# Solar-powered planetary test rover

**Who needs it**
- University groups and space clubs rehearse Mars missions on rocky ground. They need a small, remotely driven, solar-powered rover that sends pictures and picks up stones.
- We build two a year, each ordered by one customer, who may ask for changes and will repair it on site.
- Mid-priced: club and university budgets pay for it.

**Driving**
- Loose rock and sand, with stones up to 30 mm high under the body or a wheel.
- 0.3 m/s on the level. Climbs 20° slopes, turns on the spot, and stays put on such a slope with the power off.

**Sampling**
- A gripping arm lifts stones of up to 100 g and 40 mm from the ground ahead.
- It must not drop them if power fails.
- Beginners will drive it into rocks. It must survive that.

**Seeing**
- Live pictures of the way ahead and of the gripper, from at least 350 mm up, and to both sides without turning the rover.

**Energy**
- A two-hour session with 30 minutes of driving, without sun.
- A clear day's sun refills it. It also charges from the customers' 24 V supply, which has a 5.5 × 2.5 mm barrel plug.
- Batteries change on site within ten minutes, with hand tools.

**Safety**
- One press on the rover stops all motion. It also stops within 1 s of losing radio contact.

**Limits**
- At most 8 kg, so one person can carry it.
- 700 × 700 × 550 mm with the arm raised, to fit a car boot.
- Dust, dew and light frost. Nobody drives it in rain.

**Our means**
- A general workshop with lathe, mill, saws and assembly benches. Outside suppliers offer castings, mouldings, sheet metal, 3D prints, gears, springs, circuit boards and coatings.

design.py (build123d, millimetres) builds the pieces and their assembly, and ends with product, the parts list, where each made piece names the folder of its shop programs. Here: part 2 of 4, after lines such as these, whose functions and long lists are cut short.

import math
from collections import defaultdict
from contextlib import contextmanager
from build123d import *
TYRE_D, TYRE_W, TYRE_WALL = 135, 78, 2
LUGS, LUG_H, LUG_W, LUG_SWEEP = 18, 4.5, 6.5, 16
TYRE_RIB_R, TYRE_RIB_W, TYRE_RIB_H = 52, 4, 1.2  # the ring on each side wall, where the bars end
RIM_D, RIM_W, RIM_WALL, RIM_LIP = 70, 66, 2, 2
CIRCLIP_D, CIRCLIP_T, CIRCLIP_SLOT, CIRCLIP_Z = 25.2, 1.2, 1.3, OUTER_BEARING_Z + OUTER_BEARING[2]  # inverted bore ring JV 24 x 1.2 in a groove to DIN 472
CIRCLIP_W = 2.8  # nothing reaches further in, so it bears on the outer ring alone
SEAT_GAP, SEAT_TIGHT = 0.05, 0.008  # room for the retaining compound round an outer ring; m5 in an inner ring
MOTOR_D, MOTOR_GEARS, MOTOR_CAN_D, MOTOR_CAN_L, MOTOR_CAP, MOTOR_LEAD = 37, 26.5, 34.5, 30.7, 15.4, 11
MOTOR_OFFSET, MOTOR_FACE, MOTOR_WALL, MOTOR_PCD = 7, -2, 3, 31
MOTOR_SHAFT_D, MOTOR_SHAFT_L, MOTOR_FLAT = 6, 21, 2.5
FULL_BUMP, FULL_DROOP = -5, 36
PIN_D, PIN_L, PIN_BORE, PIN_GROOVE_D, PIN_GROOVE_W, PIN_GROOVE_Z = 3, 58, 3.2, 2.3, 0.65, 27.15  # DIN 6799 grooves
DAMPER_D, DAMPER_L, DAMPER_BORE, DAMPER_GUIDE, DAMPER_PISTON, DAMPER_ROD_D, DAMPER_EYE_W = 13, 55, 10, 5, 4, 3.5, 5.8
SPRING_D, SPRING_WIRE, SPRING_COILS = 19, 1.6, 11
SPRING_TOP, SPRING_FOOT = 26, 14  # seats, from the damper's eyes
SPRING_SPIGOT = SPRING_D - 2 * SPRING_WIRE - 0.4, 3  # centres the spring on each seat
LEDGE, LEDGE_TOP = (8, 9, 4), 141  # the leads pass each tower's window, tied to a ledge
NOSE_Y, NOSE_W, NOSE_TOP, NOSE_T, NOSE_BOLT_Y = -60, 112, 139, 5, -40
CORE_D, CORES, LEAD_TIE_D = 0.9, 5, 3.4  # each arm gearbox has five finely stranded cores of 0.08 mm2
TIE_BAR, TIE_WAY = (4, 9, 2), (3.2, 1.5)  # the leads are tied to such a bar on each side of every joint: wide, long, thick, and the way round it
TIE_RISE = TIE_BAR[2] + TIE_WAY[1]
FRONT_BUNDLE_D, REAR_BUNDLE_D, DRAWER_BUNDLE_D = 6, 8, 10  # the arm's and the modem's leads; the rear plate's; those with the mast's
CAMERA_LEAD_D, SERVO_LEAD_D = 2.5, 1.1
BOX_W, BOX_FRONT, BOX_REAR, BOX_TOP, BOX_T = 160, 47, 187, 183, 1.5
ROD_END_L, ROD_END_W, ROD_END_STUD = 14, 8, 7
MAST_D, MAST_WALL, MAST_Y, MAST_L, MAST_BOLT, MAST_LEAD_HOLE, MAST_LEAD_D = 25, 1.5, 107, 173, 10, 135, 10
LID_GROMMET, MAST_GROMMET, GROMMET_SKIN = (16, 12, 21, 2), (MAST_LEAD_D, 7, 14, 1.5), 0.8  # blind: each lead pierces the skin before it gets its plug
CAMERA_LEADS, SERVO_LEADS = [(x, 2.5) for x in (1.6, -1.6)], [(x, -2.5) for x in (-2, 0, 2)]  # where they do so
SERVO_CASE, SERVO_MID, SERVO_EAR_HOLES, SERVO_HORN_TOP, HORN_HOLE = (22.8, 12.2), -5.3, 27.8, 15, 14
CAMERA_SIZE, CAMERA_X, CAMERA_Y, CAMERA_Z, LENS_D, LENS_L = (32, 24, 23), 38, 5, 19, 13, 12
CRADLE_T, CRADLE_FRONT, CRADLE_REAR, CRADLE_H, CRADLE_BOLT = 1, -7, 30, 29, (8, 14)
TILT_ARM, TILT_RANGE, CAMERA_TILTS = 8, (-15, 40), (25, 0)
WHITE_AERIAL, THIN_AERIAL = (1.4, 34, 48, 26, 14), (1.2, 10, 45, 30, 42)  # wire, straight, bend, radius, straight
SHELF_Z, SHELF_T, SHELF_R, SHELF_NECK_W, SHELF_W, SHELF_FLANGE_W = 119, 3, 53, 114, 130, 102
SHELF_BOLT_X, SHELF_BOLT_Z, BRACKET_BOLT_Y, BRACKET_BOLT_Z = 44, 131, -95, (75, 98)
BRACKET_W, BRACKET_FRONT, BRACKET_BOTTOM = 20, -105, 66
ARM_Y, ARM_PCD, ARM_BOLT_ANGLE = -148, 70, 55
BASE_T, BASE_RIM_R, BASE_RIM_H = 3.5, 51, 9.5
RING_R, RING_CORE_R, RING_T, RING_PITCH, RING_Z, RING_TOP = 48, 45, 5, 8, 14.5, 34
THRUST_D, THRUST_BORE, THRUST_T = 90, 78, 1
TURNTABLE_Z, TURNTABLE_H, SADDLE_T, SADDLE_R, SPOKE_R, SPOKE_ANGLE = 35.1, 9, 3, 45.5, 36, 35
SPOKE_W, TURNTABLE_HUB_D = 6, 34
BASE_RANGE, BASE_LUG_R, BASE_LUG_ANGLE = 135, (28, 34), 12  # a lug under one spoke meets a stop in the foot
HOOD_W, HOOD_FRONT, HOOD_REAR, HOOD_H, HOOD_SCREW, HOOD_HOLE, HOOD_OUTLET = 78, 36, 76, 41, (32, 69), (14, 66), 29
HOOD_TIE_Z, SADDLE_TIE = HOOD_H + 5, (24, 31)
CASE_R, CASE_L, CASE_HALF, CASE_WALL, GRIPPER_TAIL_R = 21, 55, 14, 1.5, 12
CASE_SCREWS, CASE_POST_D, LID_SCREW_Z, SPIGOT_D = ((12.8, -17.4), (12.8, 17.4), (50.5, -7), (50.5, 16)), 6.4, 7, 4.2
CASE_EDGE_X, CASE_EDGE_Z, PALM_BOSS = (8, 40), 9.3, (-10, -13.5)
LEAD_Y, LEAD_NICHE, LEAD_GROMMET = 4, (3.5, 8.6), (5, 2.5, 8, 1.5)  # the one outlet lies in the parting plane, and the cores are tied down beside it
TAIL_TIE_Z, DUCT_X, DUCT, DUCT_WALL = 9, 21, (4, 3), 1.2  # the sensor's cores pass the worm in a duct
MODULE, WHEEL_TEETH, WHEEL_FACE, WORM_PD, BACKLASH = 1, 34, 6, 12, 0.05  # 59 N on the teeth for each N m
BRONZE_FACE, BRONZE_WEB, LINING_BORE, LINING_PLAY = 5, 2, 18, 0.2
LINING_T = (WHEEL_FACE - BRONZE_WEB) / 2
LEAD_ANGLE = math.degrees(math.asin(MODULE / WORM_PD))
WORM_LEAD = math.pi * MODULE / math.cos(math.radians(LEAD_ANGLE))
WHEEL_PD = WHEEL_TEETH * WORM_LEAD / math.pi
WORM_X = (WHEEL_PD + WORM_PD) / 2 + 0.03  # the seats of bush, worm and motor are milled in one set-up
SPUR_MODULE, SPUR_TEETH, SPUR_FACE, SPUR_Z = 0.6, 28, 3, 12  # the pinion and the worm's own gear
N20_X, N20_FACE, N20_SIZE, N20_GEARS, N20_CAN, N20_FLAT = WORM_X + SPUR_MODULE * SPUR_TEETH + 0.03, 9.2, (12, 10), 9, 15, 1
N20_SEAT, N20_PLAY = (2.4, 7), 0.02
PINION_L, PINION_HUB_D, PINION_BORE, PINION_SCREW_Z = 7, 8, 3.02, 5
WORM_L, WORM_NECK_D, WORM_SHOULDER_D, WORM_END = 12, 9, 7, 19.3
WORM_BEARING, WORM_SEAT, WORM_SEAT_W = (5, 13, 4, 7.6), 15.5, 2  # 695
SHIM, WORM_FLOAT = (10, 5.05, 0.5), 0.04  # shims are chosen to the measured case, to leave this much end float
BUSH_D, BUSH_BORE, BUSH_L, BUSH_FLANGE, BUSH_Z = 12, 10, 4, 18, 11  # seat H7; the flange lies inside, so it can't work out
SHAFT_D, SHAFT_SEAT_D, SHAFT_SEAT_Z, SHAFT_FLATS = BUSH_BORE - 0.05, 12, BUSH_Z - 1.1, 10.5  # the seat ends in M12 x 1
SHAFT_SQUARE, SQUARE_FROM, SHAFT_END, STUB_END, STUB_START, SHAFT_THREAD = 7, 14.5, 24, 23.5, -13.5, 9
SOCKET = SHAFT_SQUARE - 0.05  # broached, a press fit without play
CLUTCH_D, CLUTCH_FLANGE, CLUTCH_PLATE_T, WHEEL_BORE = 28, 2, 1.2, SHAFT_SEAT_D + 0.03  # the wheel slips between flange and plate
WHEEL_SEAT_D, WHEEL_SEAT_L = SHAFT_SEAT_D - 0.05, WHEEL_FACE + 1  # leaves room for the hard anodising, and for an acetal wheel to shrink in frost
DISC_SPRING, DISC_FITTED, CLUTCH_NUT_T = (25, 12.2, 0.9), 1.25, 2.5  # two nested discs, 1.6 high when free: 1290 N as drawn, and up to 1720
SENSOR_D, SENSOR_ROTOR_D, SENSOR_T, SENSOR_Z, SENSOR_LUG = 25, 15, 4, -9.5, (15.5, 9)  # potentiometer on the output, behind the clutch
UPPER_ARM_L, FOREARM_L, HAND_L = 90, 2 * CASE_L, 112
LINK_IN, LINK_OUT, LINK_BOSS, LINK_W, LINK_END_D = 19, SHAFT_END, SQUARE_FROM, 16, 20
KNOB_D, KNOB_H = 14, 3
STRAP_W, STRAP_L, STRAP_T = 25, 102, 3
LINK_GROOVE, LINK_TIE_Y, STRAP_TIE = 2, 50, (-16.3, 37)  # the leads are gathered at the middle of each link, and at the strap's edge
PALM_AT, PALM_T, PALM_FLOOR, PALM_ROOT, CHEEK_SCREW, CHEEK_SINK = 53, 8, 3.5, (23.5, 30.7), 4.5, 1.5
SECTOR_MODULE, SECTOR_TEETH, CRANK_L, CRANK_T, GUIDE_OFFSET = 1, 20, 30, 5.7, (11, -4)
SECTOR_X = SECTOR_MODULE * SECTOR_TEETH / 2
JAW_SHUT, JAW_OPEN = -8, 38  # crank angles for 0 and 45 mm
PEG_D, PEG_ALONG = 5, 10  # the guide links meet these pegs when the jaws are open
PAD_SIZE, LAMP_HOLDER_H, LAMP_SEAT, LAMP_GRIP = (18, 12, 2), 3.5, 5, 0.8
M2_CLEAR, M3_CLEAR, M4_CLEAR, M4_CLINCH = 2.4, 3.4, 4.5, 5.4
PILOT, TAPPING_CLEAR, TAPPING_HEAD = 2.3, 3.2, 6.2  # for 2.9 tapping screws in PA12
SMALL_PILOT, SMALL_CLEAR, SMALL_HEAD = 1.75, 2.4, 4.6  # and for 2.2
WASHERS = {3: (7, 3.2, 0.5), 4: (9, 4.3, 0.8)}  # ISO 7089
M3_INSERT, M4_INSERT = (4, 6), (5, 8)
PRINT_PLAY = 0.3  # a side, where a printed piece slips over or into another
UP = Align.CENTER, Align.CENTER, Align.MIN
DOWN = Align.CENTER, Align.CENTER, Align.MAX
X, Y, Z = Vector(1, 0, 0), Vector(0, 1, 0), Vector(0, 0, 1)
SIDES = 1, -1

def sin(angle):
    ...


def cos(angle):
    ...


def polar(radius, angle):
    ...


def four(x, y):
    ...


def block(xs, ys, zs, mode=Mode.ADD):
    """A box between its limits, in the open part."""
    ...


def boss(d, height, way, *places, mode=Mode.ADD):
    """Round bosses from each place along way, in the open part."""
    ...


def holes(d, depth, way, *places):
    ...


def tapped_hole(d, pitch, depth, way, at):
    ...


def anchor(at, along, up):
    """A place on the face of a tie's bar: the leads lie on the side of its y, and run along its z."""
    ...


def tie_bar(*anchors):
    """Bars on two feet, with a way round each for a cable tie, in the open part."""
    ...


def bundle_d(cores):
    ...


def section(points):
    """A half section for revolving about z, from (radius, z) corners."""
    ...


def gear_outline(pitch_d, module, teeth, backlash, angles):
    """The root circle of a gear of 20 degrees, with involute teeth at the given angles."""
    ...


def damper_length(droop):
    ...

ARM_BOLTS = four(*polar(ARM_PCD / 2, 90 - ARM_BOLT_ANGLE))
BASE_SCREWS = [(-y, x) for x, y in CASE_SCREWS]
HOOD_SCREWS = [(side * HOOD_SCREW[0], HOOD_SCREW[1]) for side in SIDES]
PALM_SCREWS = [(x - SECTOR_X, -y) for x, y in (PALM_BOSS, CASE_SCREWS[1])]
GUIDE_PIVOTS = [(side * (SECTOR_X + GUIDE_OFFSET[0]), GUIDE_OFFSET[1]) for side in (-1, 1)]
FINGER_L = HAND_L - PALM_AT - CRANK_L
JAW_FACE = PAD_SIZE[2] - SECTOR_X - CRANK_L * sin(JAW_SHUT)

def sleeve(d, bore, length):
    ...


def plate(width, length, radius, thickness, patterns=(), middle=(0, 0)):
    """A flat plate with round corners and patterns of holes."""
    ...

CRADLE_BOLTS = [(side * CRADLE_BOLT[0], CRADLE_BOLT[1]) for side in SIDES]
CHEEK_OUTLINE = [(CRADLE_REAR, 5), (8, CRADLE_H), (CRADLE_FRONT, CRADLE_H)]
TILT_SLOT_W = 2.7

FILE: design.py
def make_camera_cradle():
    width = CAMERA_SIZE[0]
    with BuildPart() as cradle:
        with BuildSketch(Plane.XZ):
            with Locations((0, CRADLE_H)):
                RectangleRounded(width + 2 * CRADLE_T, 2 * CRADLE_H, 2 * CRADLE_T)
                RectangleRounded(width, 2 * (CRADLE_H - CRADLE_T), CRADLE_T, mode=Mode.SUBTRACT)
        extrude(amount=CRADLE_REAR, both=True)
        with BuildSketch(Plane.YZ):
            Polygon((CRADLE_FRONT, 0), (CRADLE_REAR, 0), *CHEEK_OUTLINE, align=None)
            with Locations((0, CAMERA_Z)):
                Circle(TILT_SLOT_W / 2, mode=Mode.SUBTRACT)
                SlotArc(Edge.make_circle(TILT_ARM, Plane.XY, *TILT_RANGE), TILT_SLOT_W, mode=Mode.SUBTRACT)
        extrude(amount=width, both=True, mode=Mode.INTERSECT)
        holes(M3_CLEAR, CRADLE_T, Z, *CRADLE_BOLTS)
    return cradle.part


def bent_wire(d, straight, angle, radius, tail):
    with BuildPart() as wire:
        with BuildLine(Plane.XZ):
            stem = Line((0, 0), (0, straight))
            end = radius * (1 - cos(angle)), straight + radius * sin(angle)
            TangentArc(stem @ 1, end, tangent=(0, 1))
            PolarLine(end, tail, 90 - angle)
        with BuildSketch():
            Circle(d / 2)
        sweep()
    return wire.part


def wire_end(straight, angle, radius, tail):
    return Pos(radius * (1 - cos(angle)), 0, straight + radius * sin(angle)) * Rot(0, angle, 0) * Pos(0, 0, tail)


def make_white_aerial():
    return bent_wire(*WHITE_AERIAL)


def make_thin_aerial():
    return bent_wire(*THIN_AERIAL)


# Arm shelf

SHELF_SHOULDER_Y = ARM_Y - 16
SHELF_WINDOW = 43, 76, ARM_Y + 20  # clears the screw heads under the arm's base
SHELF_HOLES = [(M4_CLEAR, [*[(x, ARM_Y + y) for x, y in ARM_BOLTS], *[(side * SHELF_BOLT_X, BRACKET_BOLT_Y) for side in SIDES]]), (7, [(x, ARM_Y + y) for x, y in HOOD_SCREWS])]
SHELF_WIDEST_Y, SHELF_FLANGE_H = NOSE_Y - 12, 7


def make_shelf():
    """z = 0 is its top; the rear flange is folded up."""
    top, bend = NOSE_TOP - SHELF_Z, SHELF_T
    with BuildPart() as shelf:
        with BuildSketch(Plane.YZ):
            with Locations((NOSE_Y - 100, 50 - SHELF_T)):
                RectangleRounded(200, 100, 2 * bend)
                RectangleRounded(200 - 2 * SHELF_T, 100 - 2 * SHELF_T, bend, mode=Mode.SUBTRACT)
        extrude(amount=SHELF_W, both=True)
        with BuildSketch(Plane.XY.offset(-SHELF_T)):
            edge = [(SHELF_NECK_W / 2, SHELF_SHOULDER_Y), (SHELF_W / 2, SHELF_WIDEST_Y), (SHELF_W / 2, NOSE_Y)]
            Polygon(*edge, *[(-x, y) for x, y in edge[::-1]], align=None)
            with Locations((0, ARM_Y)):
                Circle(SHELF_R)
            with Locations((0, SHELF_WINDOW[2])):
                RectangleRounded(*SHELF_WINDOW[:2], 5, mode=Mode.SUBTRACT)
        extrude(amount=top + SHELF_T, mode=Mode.INTERSECT)
        with BuildSketch(Plane.XZ.offset(-NOSE_Y)):
            for side in SIDES:
                Polygon(*[(side * x, z) for x, z in ((SHELF_W / 2, SHELF_FLANGE_H), (SHELF_W / 2, top), (SHELF_FLANGE_W / 2, top))][::side], align=None)
        extrude(amount=SHELF_T, mode=Mode.SUBTRACT)
        holes(M4_CLEAR, SHELF_T, -Y, *[(side * SHELF_BOLT_X, NOSE_Y, SHELF_BOLT_Z - SHELF_Z) for side in SIDES])
        for d, places in SHELF_HOLES:
            holes(d, SHELF_T, -Z, *places)
    return shelf.part


def make_shelf_bracket():
    """An angle; its outer corner is the origin."""
    reach, drop = NOSE_Y - BRACKET_FRONT, SHELF_Z - SHELF_T - BRACKET_BOTTOM
    with BuildPart() as bracket:
        with BuildSketch(Plane.YZ):
            with Locations((-reach, -drop)):
                RectangleRounded(2 * reach, 2 * drop, 2 * SHELF_T)
                RectangleRounded(2 * (reach - SHELF_T), 2 * (drop - SHELF_T), SHELF_T, mode=Mode.SUBTRACT)
            Rectangle(reach, drop, align=Align.MAX, mode=Mode.INTERSECT)
        extrude(amount=BRACKET_W / 2, both=True)
        holes(M4_CLEAR, SHELF_T, -Z, (0, BRACKET_BOLT_Y - NOSE_Y, 0))
        holes(M4_CLEAR, SHELF_T, -Y, *[(0, 0, z - SHELF_Z + SHELF_T) for z in BRACKET_BOLT_Z])
    return bracket.part


# Arm base; its pieces count from the shelf's top on the arm's axis

def ring_piece(radii, middle, spread, zs):
    """A piece of a ring about z, spread evenly about its middle angle, in the open part."""
    (inner, outer), (low, high) = radii, zs
    revolve(Rot(0, 0, middle - spread / 2) * section([(inner, low), (outer, low), (outer, high), (inner, high)]), Axis.Z, spread)


def make_arm_foot():
    """A plate with a drum that houses the base drive and carries the thrust ring."""
    bore, lip = RING_CORE_R - 1.8, THRUST_BORE / 2 - PRINT_PLAY
    with BuildPart() as foot:
        revolve(section([(0, 0), (BASE_RIM_R, 0), (BASE_RIM_R, BASE_RIM_H - 1.5), (BASE_RIM_R - 1.5, BASE_RIM_H), (RING_CORE_R, BASE_RIM_H), (RING_CORE_R, RING_TOP), (lip, RING_TOP),
                         (lip, RING_TOP + 0.7), (lip - 1.8, RING_TOP + 0.7), (lip - 1.8, RING_TOP - 2), (bore, RING_TOP - 2), (bore, BASE_T), (0, BASE_T)]), Axis.Z)
        block((-CASE_R - 0.5, CASE_R + 0.5), (0, HOOD_REAR), (BASE_T, HOOD_H), Mode.SUBTRACT)  # the gearbox's tail passes here
        with BuildSketch(Plane.XY.offset(BASE_T)):
            Rectangle(2 * BASE_RIM_R, BASE_RIM_R, align=(Align.CENTER, Align.MIN))
            Rectangle(2 * BASE_RIM_R, 2 * HOOD_FRONT - 12, mode=Mode.SUBTRACT)
            Circle(RING_CORE_R, mode=Mode.SUBTRACT)
        extrude(amount=BASE_RIM_H, mode=Mode.SUBTRACT)  # room for the hood
        with BuildSketch():
            RectangleRounded(SHELF_NECK_W - 1, 2 * (ARM_Y - SHELF_SHOULDER_Y) - 2, 4)
            RectangleRounded(HOOD_W, HOOD_REAR, 4, align=(Align.CENTER, Align.MIN))
        extrude(amount=BASE_T)
        ring_piece((BASE_LUG_R[0], lip - 1), SPOKE_ANGLE + 180, 360 - 2 * BASE_RANGE - BASE_LUG_ANGLE, (RING_TOP - 2, RING_TOP))  # the base's stop
        boss(11, 14, Z, *ARM_BOLTS)
        holes(M4_INSERT[0], 12, Z, *ARM_BOLTS)
        holes(TAPPING_CLEAR, BASE_T, Z, *BASE_SCREWS, *HOOD_SCREWS)
    return foot.part


def make_ring_guard():
    """Three hoops on five ribs, round the drum."""
    bore, top = RING_CORE_R + 0.1, RING_Z + 2 * RING_PITCH + RING_T / 2
    with BuildPart() as guard:
        with BuildSketch(Plane.XZ) as hoops:
            with Locations(*[(bore, RING_Z + k * RING_PITCH) for k in range(3)]):
                Rectangle(RING_R - bore, RING_T, align=(Align.MIN, Align.CENTER))
            fillet(hoops.vertices().group_by(Axis.X)[-1], 2)
        revolve(axis=Axis.Z)
        with BuildSketch(Plane.XY.offset(BASE_RIM_H)):
            with PolarLocations(bore + 1, 5, -210, 300):
                Rectangle(1.6, 2)
        extrude(amount=top - 2 - BASE_RIM_H)
        block((-CASE_R - 0.5, CASE_R + 0.5), (0, HOOD_REAR), (0, HOOD_H), Mode.SUBTRACT)
    return guard.part


def make_thrust_ring():
    return sleeve(THRUST_D, THRUST_BORE, THRUST_T)


HOOD_BAR_Y = HOOD_HOLE[1] + bundle_d(22) / 2
HOOD_BAR = anchor((0, HOOD_BAR_Y, HOOD_TIE_Z), -Z, -Y)


def make_hood():
    """Covers the base drive's motor and gathers the arm's leads, which are tied to a post over its hole."""
    with BuildPart() as hood:
        with BuildSketch(Plane.XY.offset(BASE_T)):
            with Locations((0, (HOOD_FRONT + HOOD_REAR) / 2)):
                RectangleRounded(HOOD_W, HOOD_REAR - HOOD_FRONT, 4)
        extrude(amount=HOOD_H - BASE_T)
        fillet(hood.edges().group_by(Axis.Z)[-1], 2)
        holes(2 * RING_R + 1.6, HOOD_H, Z, (0, 0, 0))
        with BuildSketch():
            with Locations((0, (HOOD_FRONT + HOOD_REAR) / 2)):
                RectangleRounded(HOOD_W - 3.6, HOOD_REAR - HOOD_FRONT - 3.6, 2)
            Circle(RING_R + 2.6, mode=Mode.SUBTRACT)
        extrude(amount=HOOD_H - 2, mode=Mode.SUBTRACT)
        block((-CASE_R - 0.5, CASE_R + 0.5), (0, CASE_L), (0, RING_TOP - 2), Mode.SUBTRACT)
        posts = [(x, y, BASE_T) for x, y in HOOD_SCREWS]
        boss(11, 12, Z, *posts)
        holes(PILOT, 9, Z, *posts)
        holes(HOOD_HOLE[0], 3, -Z, (0, HOOD_HOLE[1], HOOD_H))
        holes(HOOD_HOLE[0], 3, -Y, (0, HOOD_REAR, HOOD_OUTLET))
        fillet(hood.edges().filter_by(GeomType.CIRCLE).filter_by(lambda edge: math.isclose(edge.radius, HOOD_HOLE[0] / 2)), 0.7)
        block((-TIE_BAR[0], TIE_BAR[0]), (HOOD_BAR_Y + TIE_RISE, HOOD_REAR), (HOOD_H - 2, HOOD_TIE_Z + TIE_BAR[1] / 2))
        tie_bar(HOOD_BAR)
    return hood.part


def shaft_socket(mouth, end, stock, y=0):
    """Cuts the square socket for an output shaft, right through, in the open part."""
    side = SOCKET - 2 * stock
    block((-side / 2, side / 2), (y - side / 2, y + side / 2), (mouth, end), Mode.SUBTRACT)
    with BuildSketch(mode=Mode.PRIVATE) as lead_in:
        Rectangle(SOCKET + 0.8, SOCKET + 0.8)
    extrude(lead_in.sketch.moved(Pos(0, y, mouth)), amount=0.4 + stock, taper=45, mode=Mode.SUBTRACT)


SADDLE_Z = TURNTABLE_H - SADDLE_T
SADDLE_SCREWS, SHOULDER_SCREWS = four(*polar(SPOKE_R, SPOKE_ANGLE)), [(side * CASE_EDGE_Z, y) for y in CASE_EDGE_X for side in SIDES]
BASE_SOCKET = [BASE_T + CASE_HALF + z - TURNTABLE_Z for z in (SQUARE_FROM + PRINT_PLAY, STUB_END)]  # its screw draws the turntable onto the thrust ring


def make_turntable(stock=0):
    """A spoked wheel; z = 0 is the rim that runs on the thrust ring."""
    mouth, end = BASE_SOCKET
    with BuildPart() as table:
        Cylinder(RING_R, TURNTABLE_H, align=UP)
        fillet(table.edges().group_by(Axis.Z)[-1], 1.5)
        with BuildSketch():
            Circle(THRUST_BORE / 2 + 1.5)
            Circle(TURNTABLE_HUB_D / 2, mode=Mode.SUBTRACT)
            for side in SIDES:
                Rectangle(2 * RING_R, SPOKE_W, rotation=side * SPOKE_ANGLE, mode=Mode.SUBTRACT)
            with Locations(*SADDLE_SCREWS):
                Circle(5, mode=Mode.SUBTRACT)
        extrude(amount=SADDLE_Z, mode=Mode.SUBTRACT)
        boss(LINK_END_D, -mouth, Z, (0, 0, mouth))
        ring_piece(BASE_LUG_R, SPOKE_ANGLE, BASE_LUG_ANGLE, (mouth, SADDLE_Z))
        holes(2 * (SADDLE_R + PRINT_PLAY), SADDLE_T, Z, (0, 0, SADDLE_Z))
        holes(WASHERS[4][0] + 2, SADDLE_T, Z, (0, 0, end))
        shaft_socket(mouth, end, stock)
        holes(TAPPING_HEAD, 3, -Z, *[(x, y, SADDLE_Z) for x, y in SHOULDER_SCREWS])
        holes(PILOT, SADDLE_Z + 1, Z, *[(x, y, -1) for x, y in SADDLE_SCREWS])
    return table.part


SADDLE_BARS = [anchor((side * SADDLE_TIE[0], SADDLE_TIE[1], SADDLE_T + TIE_RISE), Y, Z) for side in SIDES]


def make_saddle():
    """Lies flush in the turntable; its cheeks locate the shoulder's gearbox."""
    with BuildPart() as saddle:
        Cylinder(SADDLE_R, SADDLE_T, align=UP)
        with BuildSketch(*[Plane.YZ.offset(side * (CASE_HALF + 1.7) - 1.5) for side in SIDES]):
            Polygon((14, SADDLE_T), (41, SADDLE_T), (39, SADDLE_T + 9), (22, SADDLE_T + 9), align=None)
        extrude(amount=3)
        tie_bar(*SADDLE_BARS)
        holes(WASHERS[4][0] + 1, SADDLE_T, Z, (0, 0, 0))
        holes(TAPPING_CLEAR, SADDLE_T, Z, *SHOULDER_SCREWS, *SADDLE_SCREWS)
    return saddle.part


# Arm gearbox

SPUR_PD = SPUR_MODULE * SPUR_TEETH
PARTITION_X = N20_X - N20_SIZE[1] / 2 - 2  # its face toward the motor
TAIL_BARS = {side: anchor((CASE_L - LEAD_NICHE[0], LEAD_Y, side * TAIL_TIE_Z), side * Z, X) for side in SIDES}


def gearbox_half(side, gripper, stock):
    """What case and lid share, on that side of the parting plane."""
    way, inner, (wide, high), (deep, broad) = Z * side, CASE_HALF - CASE_WALL, N20_SIZE, LEAD_NICHE
    (_, bearing_d, bearing_w, ring_d), (lug, lug_w) = WORM_BEARING, SENSOR_LUG
    gears_end = N20_GEARS - N20_FACE
    edge_screws = [(CASE_EDGE_X[0], -1)] if gripper else [(CASE_EDGE_X[0], -1), *[(x, 1) for x in CASE_EDGE_X]]
    with BuildPart() as half:
        with BuildSketch() as outline:
            Circle(CASE_R)
            Rectangle(CASE_L, 2 * CASE_R, align=(Align.MIN, Align.CENTER))
            corners = outline.vertices().group_by(Axis.X)[-1].sort_by(Axis.Y)
            fillet(corners[0], GRIPPER_TAIL_R if gripper else 3)
            fillet(outline.vertices().group_by(Axis.X)[-1].sort_by(Axis.Y)[-1], 3)
        extrude(amount=CASE_HALF, dir=way)
        fillet(half.edges().group_by(Axis.Z)[-1 if side > 0 else 0], 1.2)
        with BuildSketch():
            offset(outline.sketch, -CASE_WALL)
            with Locations(*[(WORM_X, edge * CASE_R) for edge in SIDES]):
                Rectangle(bearing_d + 4, 2 * (CASE_R - WORM_SEAT), mode=Mode.SUBTRACT)
            with Locations((PARTITION_X - CASE_WALL, -N20_FACE - CASE_WALL)):  # two walls shut the motor off from the greased gears
                Rectangle(CASE_WALL, 2 * CASE_R, align=Align.MIN, mode=Mode.SUBTRACT)
                Rectangle(CASE_L, CASE_WALL, align=Align.MIN, mode=Mode.SUBTRACT)
            for start, end in ((-N20_SEAT[1], -N20_SEAT[0]), (gears_end + 0.3, gears_end + 1.8), (10, 12)):
                with Locations((N20_X, start)):
                    Rectangle(high + 4, end - start, align=(Align.CENTER, Align.MIN), mode=Mode.SUBTRACT)  # ribs for the motor
            with Locations((CASE_L, LEAD_Y)):
                Rectangle(2 * (deep + CASE_WALL), broad + 2 * CASE_WALL, mode=Mode.SUBTRACT)
            with Locations(*CASE_SCREWS):
                Circle(CASE_POST_D / 2, mode=Mode.SUBTRACT)
        extrude(amount=inner, dir=way, mode=Mode.SUBTRACT)
        for x, edge in edge_screws:
            block((x - 3.3, x + 3.3), (edge * (CASE_R - 8.5), edge * (CASE_R - 1)), (side * 6.4, side * inner))
            holes(PILOT, 7.5, -edge * Y, (x, edge * CASE_R, side * CASE_EDGE_Z))
        boss(BUSH_FLANGE, inner - BUSH_Z, way, way * BUSH_Z)
        holes(BUSH_D - 2 * stock, CASE_HALF, way, (0, 0, 0))
        holes(WHEEL_PD + 2 * MODULE + 1, WHEEL_FACE / 2 + 0.8, way, (0, 0, 0))
        holes(SPUR_PD + 2 * SPUR_MODULE + 1, SPUR_FACE + 1, Y, (WORM_X, -WORM_SEAT, 0))
        for edge in SIDES:
            holes(bearing_d - 2 * stock, WORM_SEAT_W, edge * Y, (WORM_X, edge * WORM_SEAT, 0))
            holes(bearing_d + 0.6, bearing_w - WORM_SEAT_W + WORM_FLOAT / 2, edge * Y, (WORM_X, edge * (WORM_SEAT + WORM_SEAT_W), 0))  # run-out for the ball mill
            holes(ring_d + 1.4, bearing_w + 0.4, edge * Y, (WORM_X, edge * WORM_SEAT, 0))
        across, deep_seat = high / 2 + N20_PLAY - stock, wide / 2 + N20_PLAY - stock
        block((N20_X - across, N20_X + across), [-y for y in N20_SEAT], (0, side * deep_seat), Mode.SUBTRACT)
        holes(5, 2, -Y, (N20_X, -N20_FACE, 0))
        with BuildSketch(Plane.XZ.offset(-gears_end)):
            with Locations((N20_X, 0)):
                Circle(wide / 2 + PRINT_PLAY)
                Rectangle(high + 2 * PRINT_PLAY, 2 * wide, mode=Mode.INTERSECT)
        extrude(amount=-N20_CAN, mode=Mode.SUBTRACT)
        block((CASE_L - deep, CASE_L), (LEAD_Y - broad / 2, LEAD_Y + broad / 2), (0, side * CASE_HALF), Mode.SUBTRACT)
        holes(LEAD_GROMMET[0], CASE_WALL, -X, (CASE_L - deep, LEAD_Y, 0))
        if side == (1 if gripper else -1):  # fork for the sensor's lug, duct for its cores, and the bar that all five are tied to
            for edge in SIDES:
                block((SENSOR_D / 2 + 0.3, lug), (edge * (lug_w / 2 + 0.1), edge * (lug_w / 2 + 2)), (side * inner, -side * (SENSOR_Z + SENSOR_T - 0.5)))
            with Locations((0, LEAD_Y, side * inner)):
                for wall, mode in ((DUCT_WALL, Mode.ADD), (0, Mode.SUBTRACT)):
                    block((DUCT_X, PARTITION_X), [edge * (DUCT[0] / 2 + wall) for edge in SIDES], (0, -side * (DUCT[1] + wall)), mode)
                block((CASE_L - deep - TIE_RISE - DUCT_WALL, CASE_L - deep), (-broad / 2, broad / 2), (0, side * (TAIL_TIE_Z - TIE_WAY[0] / 2 - DUCT_WALL - inner)))
            tie_bar(TAIL_BARS[side])
    return half.part


def make_gearbox_case(stock=0, gripper=False):
    half = gearbox_half(-1, gripper, stock)
    face_screws = [(x, y, -CASE_HALF) for x, y in ((PALM_BOSS, CASE_SCREWS[1]) if gripper else CASE_SCREWS)]
    with BuildPart() as case:
        add(half)
        if gripper:
            boss(CASE_POST_D, 9, Z, face_screws[0])
        holes(PILOT, 7, Z, *face_screws)
        holes(SMALL_PILOT, 7, -Z, *CASE_SCREWS)
        holes(SPIGOT_D + 0.3, 1.2, -Z, *CASE_SCREWS[2:])
    return case.part


def make_gearbox_lid(stock=0, gripper=False):
    half = gearbox_half(1, gripper, stock)
    with BuildPart() as lid:
        add(half)
        boss(SPIGOT_D, 1, -Z, *CASE_SCREWS[2:])  # they lead it on; the worm's bearings then align the halves
        holes(SMALL_CLEAR, CASE_HALF, Z, *[(x, y, -1) for x, y in CASE_SCREWS])
        holes(SMALL_HEAD, CASE_HALF, Z, *[(x, y, LID_SCREW_Z) for x, y in CASE_SCREWS])
    return lid.part


def make_gripper_case(stock=0):
    return make_gearbox_case(stock, gripper=True)


def make_gripper_lid(stock=0):
    return make_gearbox_lid(stock, gripper=True)


WORM_TIP, WORM_ROOT = WORM_PD / 2 + MODULE, WORM_PD / 2 - 1.25 * MODULE
WORM_GAP = WORM_LEAD / 2 + BACKLASH - 2 * 1.25 * MODULE * math.tan(math.radians(20))  # at the root
WORM_JOURNAL, WORM_SHIM_Z = WORM_BEARING[0] + SEAT_TIGHT, SHIM[2] - WORM_SEAT


def spur_teeth():
    return gear_outline(SPUR_PD, SPUR_MODULE, SPUR_TEETH, BACKLASH, [k * 360 / SPUR_TEETH for k in range(SPUR_TEETH)])


def make_worm():
    """One start, right-handed, in one piece with the gear that drives it"""
    journal, shoulder, neck, end = WORM_JOURNAL / 2, WORM_SHOULDER_D / 2, WORM_NECK_D / 2, WORM_L / 2
    depth = WORM_TIP + 0.1 - WORM_ROOT
    wide = WORM_GAP / 2 + depth * math.tan(math.radians(20))
    gap = section([(WORM_ROOT, -WORM_GAP / 2), (WORM_ROOT + depth, -wide), (WORM_ROOT + depth, wide), (WORM_ROOT, WORM_GAP / 2)])
    turn = Solid.sweep(gap, Wire([Edge.make_helix(WORM_LEAD, WORM_LEAD, WORM_PD / 2)]), is_frenet=True)
    with BuildPart() as worm:
        revolve(section([(0, -WORM_END), (journal - 0.3, -WORM_END), (journal, 0.3 - WORM_END), (journal, WORM_SHIM_Z), (shoulder, WORM_SHIM_Z), (shoulder, -end), (neck, -end),
                         (WORM_TIP, 1 - end), (WORM_TIP, end - 1), (neck, end), (neck, SPUR_Z + 1), (shoulder, SPUR_Z + 1), (shoulder, WORM_SEAT), (journal, WORM_SEAT),
                         (journal, WORM_END - 0.3), (journal - 0.3, WORM_END), (0, WORM_END)]), Axis.Z)
        extrude(spur_teeth().moved(Pos(0, 0, SPUR_Z)), amount=SPUR_FACE)
        for k in range(-3, 3):
            add(turn.moved(Pos(0, 0, k * WORM_LEAD)), mode=Mode.SUBTRACT, clean=False)
    return worm.part


def make_pinion():
    """Its set screw bears on the flat of the motor's 3 mm shaft"""
    with BuildPart() as pinion:
        extrude(spur_teeth(), amount=SPUR_FACE)
        Cylinder(PINION_HUB_D / 2, PINION_L, align=UP)
        chamfer(pinion.edges().group_by(Axis.Z)[-1], 0.2)
        Hole(PINION_BORE / 2)
        holes(2, PINION_HUB_D, Y, (0, 0, PINION_SCREW_Z))  # M2
    return pinion.part


def hobbed_wheel(face, backlash):
    teeth = gear_outline(WHEEL_PD, MODULE, WHEEL_TEETH, backlash, [k * 360 / WHEEL_TEETH for k in range(WHEEL_TEETH)])
    twist = math.degrees(face * math.tan(math.radians(LEAD_ANGLE)) / WHEEL_PD)
    with BuildPart() as wheel:
        loft([Pos(0, 0, side * face / 2) * Rot(0, 0, side * twist) * teeth for side in (-1, 1)], ruled=True)
        Hole(WHEEL_BORE / 2)
    return wheel.part


def make_worm_wheel():
    """Acetal, for base, wrist and gripper: the 0.18 N m that the wrist holds are 48 MPa on two flanks, and 5 in a root"""
    return hobbed_wheel(WHEEL_FACE, BACKLASH)


def make_bronze_worm_wheel():
    """A lining lies in each face. Hobbed full and lapped with its own worm until the flanks are hollow and bear over 3 mm, it has 310 MPa on them at 1 N m,
    and 450 when the clutch slips, with 70 in a root. The hob can't plunge a throat"""
    blank = hobbed_wheel(BRONZE_FACE, 0)
    with BuildPart() as wheel:
        add(blank)
        for side in SIDES:
            holes(CLUTCH_D + 2 * LINING_PLAY, LINING_T, side * Z, (0, 0, side * BRONZE_WEB / 2))
    return wheel.part


def make_clutch_lining():
    return sleeve(CLUTCH_D, LINING_BORE, LINING_T)  # cotton phenolic, which keeps its grip when greased


def keyed_ring(d, play, thickness):
    """A ring whose hole has the two flats of an output shaft's seat."""
    with BuildPart() as ring:
        with BuildSketch(mode=Mode.PRIVATE) as hole:
            Circle(SHAFT_SEAT_D / 2 + play)
            Rectangle(d, SHAFT_FLATS + 2 * play, mode=Mode.INTERSECT)
        with BuildSketch():
            Circle(d / 2)
            add(hole.sketch, mode=Mode.SUBTRACT)
        extrude(amount=thickness)
    return ring.part


def make_clutch_plate():
    return keyed_ring(CLUTCH_D, 0.1, CLUTCH_PLATE_T)


SHAFT_FLANGE_Z = -WHEEL_FACE / 2 - CLUTCH_FLANGE, -WHEEL_FACE / 2
SHAFT_FLAT_Z = {1: WHEEL_FACE / 2 - 0.2, -1: SHAFT_FLANGE_Z[0] - 0.3}


def output_shaft(start, end, squares):
    """Journals, the clutch's flange, and a seat with flats for clutch plate and sensor"""
    with BuildPart() as shaft:
        boss(SHAFT_D, end - start, Z, (0, 0, start))
        chamfer(shaft.edges().filter_by(GeomType.CIRCLE), 0.5)
        Cylinder(SHAFT_SEAT_D / 2, 2 * SHAFT_SEAT_Z)
        chamfer(shaft.edges().filter_by(GeomType.CIRCLE).group_by(SortBy.RADIUS)[-1], 0.3)
        with BuildSketch(Plane.XY.offset(SHAFT_FLANGE_Z[1])):
            Circle(CLUTCH_D / 2)
            Circle(WHEEL_SEAT_D / 2, mode=Mode.SUBTRACT)
        extrude(amount=WHEEL_SEAT_L, mode=Mode.SUBTRACT)
        boss(CLUTCH_D, CLUTCH_FLANGE, Z, (0, 0, SHAFT_FLANGE_Z[0]))
        for side, z in SHAFT_FLAT_Z.items():
            for flat in SIDES:
                block((-CLUTCH_D, CLUTCH_D), (flat * SHAFT_FLATS / 2, flat * CLUTCH_D), (z, side * SHAFT_END), Mode.SUBTRACT)
        for side in squares:
            with BuildSketch(Plane.XY.offset(side * SQUARE_FROM)):
                Circle(SHAFT_D)
                Rectangle(SHAFT_SQUARE, SHAFT_SQUARE, mode=Mode.SUBTRACT)
            extrude(amount=side * SHAFT_END, mode=Mode.SUBTRACT)
            tapped_hole(4, 0.7, SHAFT_THREAD, -side * Z, (0, 0, side * end))
    return shaft.part


def make_joint_shaft():
    return output_shaft(-SHAFT_END, SHAFT_END, SIDES)


def make_stub_shaft():
    return output_shaft(STUB_START, STUB_END, [1])


# Links and gripper

LINK_BAR = anchor((0, LINK_TIE_Y, LINK_OUT - LINK_GROOVE + TIE_RISE), -Y, Z)
STRAP_BAR = anchor((*STRAP_TIE, TIE_RISE), -Y, Z)


def make_arm_link(stock=0):
    ends = (0, 0), (0, UPPER_ARM_L)
    with BuildPart() as link:
        with BuildSketch(Plane.XY.offset(LINK_IN)):
            with Locations(*ends):
                Circle(LINK_END_D / 2)
            Rectangle(LINK_W, UPPER_ARM_L, align=(Align.CENTER, Align.MIN))
        extrude(amount=LINK_OUT - LINK_IN)
        fillet(link.edges().group_by(Axis.Z)[-1], 0.8)
        boss(LINK_END_D - 2, LINK_IN - LINK_BOSS, Z, *[(x, y, LINK_BOSS) for x, y in ends])
        with BuildSketch(Plane.XY.offset(LINK_OUT)):
            with Locations((0, UPPER_ARM_L / 2)):
                SlotOverall(UPPER_ARM_L - LINK_END_D - 4, LINK_W - 7, rotation=90)
        extrude(amount=-LINK_GROOVE, mode=Mode.SUBTRACT)
        tie_bar(LINK_BAR)
        for _, y in ends:
            shaft_socket(LINK_BOSS, LINK_OUT, stock, y)
    return link.part


STRAP_SCREWS = four(CASE_EDGE_Z, CASE_L - CASE_EDGE_X[0])
CHEEK_SCREWS = [(side * CHEEK_SCREW, sum(PALM_ROOT) / 2) for side in SIDES]

def make_forearm_strap():
    """Two of these join the elbow's and the wrist's gearbox tail to tail."""
    with BuildPart() as strap:
        with BuildSketch():
            RectangleRounded(STRAP_W, STRAP_L, 3)
        extrude(amount=STRAP_T)
        with BuildSketch(Plane.XY.offset(STRAP_T)):
            with GridLocations(7, 0, 3, 1):
                SlotOverall(STRAP_L - 24, 4, rotation=90)
        extrude(amount=-1, mode=Mode.SUBTRACT)
        block((STRAP_TIE[0], -STRAP_W / 2), [STRAP_TIE[1] + end * TIE_BAR[1] / 2 for end in SIDES], (0, STRAP_T))
        tie_bar(STRAP_BAR)
        holes(TAPPING_CLEAR, STRAP_T, Z, *STRAP_SCREWS)
    return strap.part


def make_wrist_cheek(stock=0):
    with BuildPart() as cheek:
        with BuildSketch(Plane.XY.offset(LINK_IN)):
            Circle(LINK_END_D / 2)
            RectangleRounded(4 * CHEEK_SCREW, PALM_ROOT[1], 2, align=(Align.CENTER, Align.MIN))
        extrude(amount=LINK_OUT - LINK_IN)
        boss(LINK_END_D - 2, LINK_IN - LINK_BOSS, Z, (0, 0, LINK_BOSS))
        boss(KNOB_D, KNOB_H, Z, (0, 0, LINK_OUT))
        fillet(cheek.edges().group_by(Axis.Z)[-1], 1)
        holes(WASHERS[4][0] + 1.2, KNOB_H, Z, (0, 0, LINK_OUT))
        shaft_socket(LINK_BOSS, LINK_OUT, stock)
        screws = [(x, y, LINK_OUT) for x, y in CHEEK_SCREWS]
        holes(TAPPING_CLEAR, LINK_OUT, -Z, *screws)
        holes(TAPPING_HEAD, CHEEK_SINK, -Z, *screws)
    return cheek.part


CRANK_Z, CRANK_W, CRANK_EYE_D, CRANK_BORE, CRANK_HUB_D = PALM_T / 2 + 0.15, 5.5, 7.4, 4.2, 14
SECTOR_SOCKET = [z - CASE_HALF - PALM_T / 2 - CRANK_Z for z in (SQUARE_FROM, STUB_END)]


def make_palm():
    """Counts from midway between the sectors; y points to the finger tips, the gearbox lies under it."""
    root = [y - PALM_AT for y in PALM_ROOT]
    top = PALM_T / 2
    pivots = [(SECTOR_X, 0), *GUIDE_PIVOTS]
    peg = Vector(GUIDE_PIVOTS[1]) + Vector((CRANK_W + PEG_D) / 2, PEG_ALONG).rotate(Axis.Z, -JAW_OPEN)
    with BuildPart() as palm:
        with BuildSketch() as outline:
            edge = [(LINK_IN, root[1] - 1), (LINK_IN, -17), (27, -9), (27, 13), (22, 18)]
            Polygon(*edge, *[(-x, y) for x, y in edge[::-1]], align=None)
            fillet(outline.vertices().group_by(Axis.X)[0] + outline.vertices().group_by(Axis.X)[-1], 3)
            for side in SIDES:
                SlotCenterPoint((side * (peg.X - PEG_D), peg.Y), (side * peg.X, peg.Y), PEG_D + 2)
        extrude(amount=top, both=True)
        boss(PEG_D, CRANK_T, Z, *[(side * peg.X, peg.Y, top) for side in SIDES])
        block((-LINK_IN, LINK_IN), root, (-2 * CHEEK_SCREW, 2 * CHEEK_SCREW))
        holes(CRANK_HUB_D + 2 * PRINT_PLAY, PALM_T, -Z, (-SECTOR_X, 0, top))
        holes(M3_INSERT[0], PALM_T, -Z, *[(x, y, top) for x, y in pivots])
        holes(TAPPING_CLEAR, PALM_T, -Z, *[(x, y, top) for x, y in PALM_SCREWS])
        holes(TAPPING_HEAD, PALM_T - PALM_FLOOR, -Z, *[(x, y, top) for x, y in PALM_SCREWS])
        for side in SIDES:
            holes(PILOT, 9, -side * X, *[(side * LINK_IN, sum(root) / 2, k * CHEEK_SCREW) for k in SIDES])
    return palm.part


def sector(first_tooth, driven, stock=0):
    """Six teeth and the crank that carries a jaw."""
    pitch = 360 / SECTOR_TEETH
    angles = [first_tooth + k * pitch for k in range(6)]
    teeth = gear_outline(2 * SECTOR_X, SECTOR_MODULE, SECTOR_TEETH, 0.15, angles)
    with BuildPart() as crank:
        with BuildSketch():
            add(teeth)
            Polygon((0, 0), *[polar(3 * SECTOR_X, angles[0] - pitch / 2 + k * 2 * pitch) for k in range(4)], align=None, mode=Mode.INTERSECT)
            Circle(CRANK_HUB_D / 2)
            Rectangle(CRANK_W, CRANK_L, align=(Align.CENTER, Align.MIN))
            with Locations((0, CRANK_L)):
                Circle(CRANK_EYE_D / 2)
                Circle(CRANK_BORE / 2, mode=Mode.SUBTRACT)
        extrude(amount=CRANK_T)
        if driven:
            mouth, end = SECTOR_SOCKET
            boss(CRANK_HUB_D, -mouth, -Z, (0, 0, 0))
            holes(WASHERS[4][0] + 1.2, CRANK_T, Z, (0, 0, end))
            shaft_socket(mouth, end, stock)
        else:
            Hole(CRANK_BORE / 2)
    return crank.part


def make_drive_sector(stock=0):
    return sector(-54, driven=True, stock=stock)


def make_idler_sector():
    return sector(153, driven=False)


def make_guide_link():
    with BuildPart() as link:
        with BuildSketch():
            Rectangle(CRANK_W, CRANK_L, align=(Align.CENTER, Align.MIN))
            with Locations((0, 0), (0, CRANK_L)):
                Circle(CRANK_EYE_D / 2)
                Circle(CRANK_BORE / 2, mode=Mode.SUBTRACT)
        extrude(amount=CRANK_T)
    return link.part


def make_jaw():
    """Counts from the sector's pin; turned over, it is the other jaw."""
    pins = (0, 0), GUIDE_OFFSET
    with BuildPart() as jaw:
        with BuildSketch():
            SlotCenterPoint(tuple(v / 2 for v in GUIDE_OFFSET), GUIDE_OFFSET, 9)
            Polygon((JAW_FACE, 1), (GUIDE_OFFSET[0] + 2, -1), (7, 10), (JAW_FACE, 10), align=None)
        extrude(amount=PALM_T / 2, both=True)
        with BuildSketch() as finger:
            Polygon((JAW_FACE, 6), (7, 6), (7, 10), (JAW_FACE + 5, FINGER_L), (JAW_FACE, FINGER_L), align=None)
            fillet(finger.vertices().group_by(Axis.Y)[-1].sort_by(Axis.X)[-1], 3)
        extrude(amount=PAD_SIZE[1] / 2, both=True)
        holes(M3_INSERT[0], PALM_T, Z, *[(x, y, -PALM_T / 2) for x, y in pins])
    return jaw.part


def make_jaw_pad():
    return plate(*PAD_SIZE[:2], 1, PAD_SIZE[2])


def make_lamp_holder():
    """Sits on the gripper gearbox's front edge."""
    with BuildPart() as holder:
        with BuildSketch():
            SlotCenterToCenter(2 * CASE_EDGE_Z, 7)
        extrude(amount=LAMP_HOLDER_H)
        boss(10, LAMP_SEAT + 3, Z, (0, 0, 0))
        holes(5.9, 3, Z, (0, 0, LAMP_SEAT))
        Hole(2)
        block((-CORE_D - 0.1, CORE_D + 0.1), (-6, 0), (0, LAMP_GRIP), Mode.SUBTRACT)  # its screws pinch the two cores here
        holes(TAPPING_CLEAR, LAMP_HOLDER_H, Z, *[(side * CASE_EDGE_Z, 0, 0) for side in SIDES])
    return holder.part


# Standard parts

CAP_HEADS = {2: (3.8, 1.5), 3: (5.5, 2.5), 4: (7, 3)}  # ISO 4762: head, key
BUTTON_HEADS = {2.5: (4.7, 1.4, 1.5), 3: (5.7, 1.65, 2), 4: (7.6, 2.2, 2.5)}  # ISO 7380: head, height, key
PAN_HEADS = {2: (3.8, 1.7), 2.2: (4.2, 1.8), 2.9: (5.5, 2.4)}
NUT_FLATS = {2: 4, 3: 5.5, 4: 7, 12: 14}


def hexagon_socket(key, top, depth):
    with BuildSketch(mode=Mode.PRIVATE) as hexagon:
        RegularPolygon(key / 2, 6, major_radius=False)
    extrude(hexagon.sketch.moved(Pos(0, 0, top)), amount=-depth, mode=Mode.SUBTRACT)


def make_cap_screw(d, length):
    head, key = CAP_HEADS[d]
    with BuildPart() as screw:
        revolve(section([(0, -length), (0.38 * d, -length), (d / 2, 0.12 * d - length), (d / 2, 0), (head / 2, 0), (head / 2, 0.9 * d), (head / 2 - 0.1 * d, d), (0, d)]), Axis.Z)
        hexagon_socket(key, d, 0.55 * d)
    return screw.part


def make_button_screw(d, length):
    head, height, key = BUTTON_HEADS[d]
    with BuildPart() as screw:
        with BuildSketch(Plane.XZ):
            with BuildLine():
                rim = Polyline((0.22 * head, height), (0, height), (0, -length), (0.38 * d, -length), (d / 2, 0.12 * d - length), (d / 2, 0), (head / 2, 0), (head / 2, 0.25))
                RadiusArc(rim @ 0, rim @ 1, 0.6 * head)
            make_face()
        revolve(axis=Axis.Z)
        hexagon_socket(key, height, 0.65 * height)
    return screw.part


def make_tapping_screw(d, length):
    head, height = PAN_HEADS[d]
    with BuildPart() as screw:
        revolve(section([(0, -length), (0.1 * d, -length), (d / 2, 0.8 * d - length), (d / 2, 0), (head / 2, 0), (head / 2, height), (0, height)]), Axis.Z)
        fillet(screw.edges().group_by(Axis.Z)[-1], 0.45 * height)
        with Locations((0, 0, height)):
            for turn in (0, 90):
                Box(0.55 * head, 0.12 * head, height, rotation=(0, 0, turn), mode=Mode.SUBTRACT)
    return screw.part


def make_set_screw(d, length):
    with BuildPart() as screw:
        Cylinder(d / 2, length, align=DOWN)
        chamfer(screw.edges().group_by(Axis.Z)[0], 0.12 * d)
        hexagon_socket(d / 2, 0, 0.39 * length)
    return screw.part


def make_shoulder_screw(length):
    with BuildPart() as screw:
        revolve(section([(0, -7), (1.2, -7), (1.5, -6.7), (1.5, -1.5), (1.1, -1.5), (1.1, 0), (2, 0), (2, length), (3.5, length), (3.5, length + 2.7), (3.2, length + 3), (0, length + 3)]), Axis.Z)
        hexagon_socket(2, length + 3, 1.5)
    return screw.part


def make_nut(d, height, collar=0):
    """With a collar it is a nylon-insert nut."""
    with BuildPart() as nut:
        with BuildSketch():
            RegularPolygon(NUT_FLATS[d] / 2, 6, major_radius=False)
        extrude(amount=height - collar)
        if collar:
            boss(0.96 * NUT_FLATS[d], height, Z, (0, 0, 0))
        Hole(d / 2)
    return nut.part


def make_washer(d):
    return sleeve(*WASHERS[d])


def make_shim():
    return sleeve(*SHIM)


def make_disc_spring():
    """Drawn as it is pressed."""
    outside, bore, thickness = DISC_SPRING
    with BuildPart() as disc:
        revolve(section([(outside / 2, 0), (outside / 2, thickness), (bore / 2, DISC_FITTED), (bore / 2, DISC_FITTED - thickness)]), Axis.Z)
    return disc.part


def make_wave_washer():
    return sleeve(6, 2.7, 0.5)


def make_spacer():
    return sleeve(6, 3.2, ROD_END_W)


def make_insert(d, length):
    with BuildPart() as insert:
        Cylinder((d + 1) / 2, length, align=DOWN)
        Hole(d / 2)
    return insert.part


def make_clinch_nut():
    with BuildPart() as nut:
        revolve(section([(2, -0.9), (2.7, -0.9), (2.7, 0), (3.95, 0), (3.95, 2), (2, 2)]), Axis.Z)
    return nut.part


def make_threaded_rod(d, length):
    with BuildPart() as rod:
        Cylinder(d / 2, length, align=DOWN)
        chamfer(rod.edges().group_by(Axis.Z)[0], 0.12 * d)
    return rod.part


def make_circlip():
    """Inverted: its lugs point outward and its bore is round. Sprung into its groove; its gap lies toward -y."""
    outside, taper, gap = CIRCLIP_D / 2, 0.7, 5.2
    with BuildPart() as clip:
        with BuildSketch():
            with Locations((0, taper)):
                Circle(outside - taper)
            Rectangle(gap + 2 * CIRCLIP_W, outside, align=(Align.CENTER, Align.MAX))
            Circle(outside, mode=Mode.INTERSECT)
            Circle(outside - CIRCLIP_W, mode=Mode.SUBTRACT)
            with PolarLocations(outside - CIRCLIP_W / 2, 2, 249, 84):
                Circle(0.75, mode=Mode.SUBTRACT)
            Rectangle(gap, 2 * outside, align=(Align.CENTER, Align.MAX), mode=Mode.SUBTRACT)
        extrude(amount=CIRCLIP_T)
    return clip.part


def make_e_clip():
    """DIN 6799; it opens toward +x."""
    with BuildPart() as clip:
        with BuildSketch():
            Circle(3)
            Circle(PIN_GROOVE_D / 2, mode=Mode.SUBTRACT)
            Polygon((0, -0.9), (3, -1.2), (3, 1.2), (0, 0.9), align=None, mode=Mode.SUBTRACT)
        extrude(amount=0.6)
    return clip.part


def make_inner_ring(bearing):
    bore, _, width, inner = bearing
    return sleeve(inner, bore, width)


def make_outer_ring(bearing):
    _, outside, width, inner = bearing
    with BuildPart() as ring:
        Cylinder(outside / 2, width, align=UP)
        Hole(inner / 2 + 0.05)
        for z, way in ((0, Z), (width, -Z)):
            holes((2 * outside + inner) / 3, 0.3, way, (0, 0, z))  # shields
    return ring.part


def make_flanged_bush():
    bore, outside, end = BUSH_BORE / 2, BUSH_D / 2, 1 - BUSH_L
    with BuildPart() as bush:
        revolve(section([(bore, end), (outside - 0.3, end), (outside, end + 0.5), (outside, 0), (BUSH_FLANGE / 2, 0), (BUSH_FLANGE / 2, 1), (bore + 0.2, 1), (bore, 0.8)]), Axis.Z)
    return bush.part


def make_grommet(hole, bore, flange, lip):
    with BuildPart() as grommet:
        with Locations((0, 0, lip)):
            Cylinder(flange / 2, BOX_T + 2 * lip, align=DOWN)
        fillet(grommet.edges().filter_by(GeomType.CIRCLE), 0.4 * lip)
        holes(2 * flange, BOX_T, -Z, (0, 0, 0))
        boss(hole, BOX_T, -Z, (0, 0, 0))
        Hole(bore / 2)
    return grommet.part


def make_lid_grommet():
    """Its skin lies level with its upper flange, so that nothing stands on it."""
    _, bore, _, lip = LID_GROMMET
    ring = make_grommet(*LID_GROMMET)
    with BuildPart() as grommet:
        add(ring)
        boss(bore, GROMMET_SKIN, -Z, (0, 0, lip))
        holes(CAMERA_LEAD_D, lip, Z, *CAMERA_LEADS)
        holes(SERVO_LEAD_D, lip, Z, *SERVO_LEADS)
    return grommet.part


def make_mast_grommet():
    """Bent to the mast, whose axis is z."""
    hole, bore, flange, lip = MAST_GROMMET
    with BuildPart() as wall:
        Cylinder(MAST_D / 2, 2 * flange)
        Hole(MAST_D / 2 - MAST_WALL)
        holes(hole, MAST_D, Y, (0, 0, 0))
    with BuildPart() as grommet:
        boss(flange, MAST_D, Y, (0, 0, 0))
        Cylinder(MAST_D / 2 + lip, 2 * flange, mode=Mode.INTERSECT)
        Cylinder(MAST_D / 2 - MAST_WALL - lip, 2 * flange, mode=Mode.SUBTRACT)
        add(wall.part, mode=Mode.SUBTRACT)
        holes(bore, MAST_D / 2 + lip - GROMMET_SKIN, Y, (0, 0, 0))
        holes(CAMERA_LEAD_D, MAST_D, Y, *[(x, 0, 0) for x, _ in CAMERA_LEADS])
    return grommet.part


def make_rod_end():
    """The eye's axis is y; the stud points to +z."""
    with BuildPart() as end:
        boss(9, 4.5, Y, (0, -2.25, 0))
        boss(5.5, ROD_END_W, Y, (0, -ROD_END_W / 2, 0))
        boss(5.8, ROD_END_L - 3, Z, (0, 0, 3))
        boss(3, ROD_END_STUD, Z, (0, 0, ROD_END_L))
        holes(3.1, ROD_END_W, Y, (0, -ROD_END_W / 2, 0))
    return end.part


def make_mast_tie():
    """Drawn round the mast and the leads beside it."""
    with BuildPart() as tie:
        with BuildSketch(mode=Mode.PRIVATE) as loop:
            Circle(MAST_D / 2)
            with Locations((MAST_D / 2 + 2, -2), (MAST_D / 2 + 2, 2)):
                Circle(2)
            make_hull()
        with BuildSketch():
            offset(loop.sketch, 1.2)
            add(loop.sketch, mode=Mode.SUBTRACT)
        extrude(amount=1.8, both=True)
        block((-3.2, 3.2), (MAST_D / 2 + 0.6, MAST_D / 2 + 4.6), (-3.1, 3.1))
    return tie.part


def tie_head(y):
    """With the slot for the band, in the open part."""
    block((-2.25, 2.25), (y + 0.2, y + 3.6), (-2, 2))
    block((0, 1.2), (y + 1, y + 3.6), (-1.3, 1.3), Mode.SUBTRACT)


def make_lead_tie():
    """Drawn round a loop of the arm's leads."""
    with BuildPart() as tie:
        Cylinder(LEAD_TIE_D / 2 + 1, 2.5)
        Hole(LEAD_TIE_D / 2)
        tie_head(LEAD_TIE_D / 2)
    return tie.part


TIES = {  # the bundle's diameter, and the bar that it is tied to
    **{f"Core tie {cores}": (bundle_d(cores), TIE_BAR) for cores in (5, 7, 12, 22)},
    "Trunk tie": (bundle_d(27), LEDGE), "Bundle tie": (REAR_BUNDLE_D - 0.2, LEDGE), "Front drawer tie": (FRONT_BUNDLE_D, LEDGE), "Rear drawer tie": (DRAWER_BUNDLE_D, LEDGE),
}


def make_tie(d, bar):
    """Drawn tight round a bundle and the bar under it, whose face is y = 0."""
    wide, _, thick = bar
    with BuildPart() as tie:
        with BuildSketch(mode=Mode.PRIVATE) as loop:
            with Locations((0, d / 2)):
                Circle(d / 2)
            Rectangle(wide, thick, align=(Align.CENTER, Align.MAX))
            make_hull()
        with BuildSketch():
            offset(loop.sketch, 1)
            add(loop.sketch, mode=Mode.SUBTRACT)
        extrude(amount=1.25, both=True)
        tie_head(d)
    return tie.part


# Bought units

def both_halves(corners):
    """A tyre's section from the (radius, width) corners of one half, with its seam toward -x."""
    return Rot(0, 0, 180) * section([*[(r, -w) for r, w in corners], *corners[::-1]])


def make_tyre():
    """z is the axle; each bar runs from the middle back over one shoulder."""
    top, half, bead, lip = TYRE_D / 2, TYRE_W / 2, RIM_D / 2 + 0.05, RIM_W / 2 - RIM_LIP
    crown, wall = top - LUG_H, half - 1.5
    rib = [(TYRE_RIB_R + TYRE_RIB_W * across, wall + TYRE_RIB_H * raised) for across, raised in ((-0.5, 0), (-0.25, 1), (0.25, 1), (0.5, 0))]
    with BuildPart() as bar:
        with BuildSketch(Plane.XZ.rotated((0, 0, -10))):
            Polygon((top - 15, -1), (top + 1, -1), (top + 1, half - 11), (top - 1, half - 4.5), (top - 3.5, half - 1.5), (top - 8, half), (top - 15, half), align=None)
        extrude(amount=2 * LUG_SWEEP, both=True)
        with BuildSketch(Plane.YZ):
            Polygon((0, -1), (LUG_W, -1), (LUG_W - LUG_SWEEP, half), (-LUG_SWEEP, half), align=None)
        extrude(amount=TYRE_D, mode=Mode.INTERSECT)
        Cylinder(top, 2 * TYRE_W, rotation=(0, 0, 180), mode=Mode.INTERSECT)
    with BuildPart() as tyre:
        revolve(both_halves([(bead, lip), (bead + 3, lip), (bead + 7, wall - 2.5), (bead + 12, wall), *rib, (crown - 7, wall), (crown - 2, wall - 3), (crown, wall - 9)]), Axis.Z)
        inner_crown, inner_wall = crown - TYRE_WALL, wall - TYRE_WALL
        with PolarLocations(0, LUGS):
            add([bar.part, bar.part.mirror(Plane.XY).rotate(Axis.Z, 180 / LUGS)])
        revolve(both_halves([(bead, lip - TYRE_WALL), (bead + 4, lip - TYRE_WALL), (bead + 12, inner_wall), (inner_crown - 6, inner_wall), (inner_crown, inner_wall - 7)]), Axis.Z, mode=Mode.SUBTRACT)
    return tyre.part


def make_tyre_foam():
    with BuildPart() as foam:
        Cylinder(TYRE_D / 2 - LUG_H - TYRE_WALL, RIM_W - 2 * (RIM_LIP + TYRE_WALL))
        chamfer(foam.edges().filter_by(GeomType.CIRCLE), 4)
        Hole(RIM_D / 2 + 0.05)
    return foam.part


def damper_eye():
    boss(9, DAMPER_EYE_W, Y, (0, -DAMPER_EYE_W / 2, 0))
    boss(5.6, 6, Z, (0, 0, 3))
    holes(4.1, DAMPER_EYE_W, Y, (0, -DAMPER_EYE_W / 2, 0))


def make_damper_body():
    """From the upper eye along z."""
    chamber = DAMPER_PISTON + damper_length(FULL_DROOP) - damper_length(FULL_BUMP)
    with BuildPart() as body:
        damper_eye()
        boss(DAMPER_D + 2, 7, Z, (0, 0, 7))
        boss(DAMPER_D, DAMPER_L - 7, Z, (0, 0, 7))
        boss(SPRING_D, 4, -Z, (0, 0, SPRING_TOP))
        boss(*SPRING_SPIGOT, Z, (0, 0, SPRING_TOP))
        holes(DAMPER_BORE, chamber, -Z, (0, 0, DAMPER_L - DAMPER_GUIDE))
        holes(DAMPER_ROD_D + 0.1, DAMPER_GUIDE, -Z, (0, 0, DAMPER_L))
    return body.part


def make_damper_rod():
    """From the lower eye along z."""
    piston = damper_length(FULL_DROOP) - DAMPER_L + DAMPER_GUIDE
    with BuildPart() as rod:
        damper_eye()
        boss(DAMPER_ROD_D, piston - 3, Z, (0, 0, 3))
        boss(DAMPER_BORE - 0.1, DAMPER_PISTON, Z, (0, 0, piston))
    return rod.part


def make_spring_cup():
    """Its slot passes the rod; then it drops over the eye's shank, where the spring keeps it."""
    with BuildPart() as cup:
        revolve(section([(0, 9), (2.85, 9), (2.85, 7), (4.5, 7), (SPRING_D / 2, SPRING_FOOT - 1.5), (SPRING_D / 2, SPRING_FOOT), (0, SPRING_FOOT)]), Axis.Z)
        boss(*SPRING_SPIGOT, Z, (0, 0, SPRING_FOOT))
        with BuildSketch():
            SlotCenterPoint((SPRING_D, 0), (0, 0), DAMPER_ROD_D + 0.1)
        extrude(amount=SPRING_TOP, mode=Mode.SUBTRACT)
    return cup.part


MOTOR_THREADS = [(x, y - MOTOR_OFFSET) for x, y in (polar(MOTOR_PCD / 2, a) for a in range(30, 360, 60))]
MOTOR_END = -MOTOR_GEARS - MOTOR_CAN_L - MOTOR_CAP


def make_wheel_motor():
    middle = lambda z: (0, -MOTOR_OFFSET, z)
    with BuildPart() as motor:
        boss(MOTOR_D, MOTOR_GEARS, -Z, middle(0))
        boss(MOTOR_CAN_D, MOTOR_CAN_L, -Z, middle(-MOTOR_GEARS))
        boss(MOTOR_CAN_D + 0.3, MOTOR_CAP, Z, middle(MOTOR_END))  # closed cap over the encoder
        fillet(motor.edges().group_by(Axis.Z)[0], 2)
        boss(7, 3, -Z, (0, -MOTOR_OFFSET - MOTOR_LEAD, MOTOR_END))  # moulded grip on the lead
        boss(12, 6, Z, (0, 0, 0))
        holes(MOTOR_SHAFT_D + 0.06, 12, -Z, (0, 0, 6))
        holes(3, 3, -Z, *MOTOR_THREADS)
    return motor.part


def d_shaft(d, start, end, flat, flat_from):
    with BuildPart() as shaft:
        boss(d, end - start, Z, (0, 0, start))
        block((-d, d), (flat, d), (flat_from, end), Mode.SUBTRACT)
    return shaft.part


def make_wheel_motor_shaft():
    return d_shaft(MOTOR_SHAFT_D, -5.9, MOTOR_SHAFT_L, MOTOR_FLAT, 9)


def make_arm_motor():
    wide, high = N20_SIZE
    with BuildPart() as motor:
        Box(wide, high, N20_GEARS, align=DOWN)
        with BuildSketch(Plane.XY.offset(-N20_GEARS)):
            Circle(wide / 2)
            Rectangle(2 * wide, high, mode=Mode.INTERSECT)
        extrude(amount=-N20_CAN)
        boss(4, 0.8, Z, (0, 0, 0))
        boss(5, 1.2, -Z, (0, 0, -N20_GEARS - N20_CAN))
        with Locations(*[(side * 4, 0, -N20_GEARS - N20_CAN) for side in SIDES]):
            Box(0.4, 1.6, 2, align=DOWN)  # tags
        holes(3.06, 5.4, -Z, (0, 0, 0.8))
    return motor.part


def make_arm_motor_shaft():
    return d_shaft(3, -4.5, 10, N20_FLAT, 1)


def make_joint_sensor():
    """Its lug carries the three tags, the wiper's in the middle, and keeps it from turning."""
    reach, width = SENSOR_LUG
    with BuildPart() as sensor:
        Cylinder(SENSOR_D / 2, SENSOR_T, align=UP)
        block((0, reach), (-width / 2, width / 2), (0, SENSOR_T))
        with Locations(*[(reach, 2.5 * k, 1) for k in (-1, 0, 1)]):
            Box(4, 1, 0.4)
        Hole(SENSOR_ROTOR_D / 2 + 0.05)
    return sensor.part


def make_joint_sensor_rotor():
    return keyed_ring(SENSOR_ROTOR_D, 0.01, SENSOR_T)


SERVO_EARS = [(SERVO_MID + side * SERVO_EAR_HOLES / 2, 0) for side in SIDES]
SERVO_EAR_T, HORN_T = 2.5, 1.5
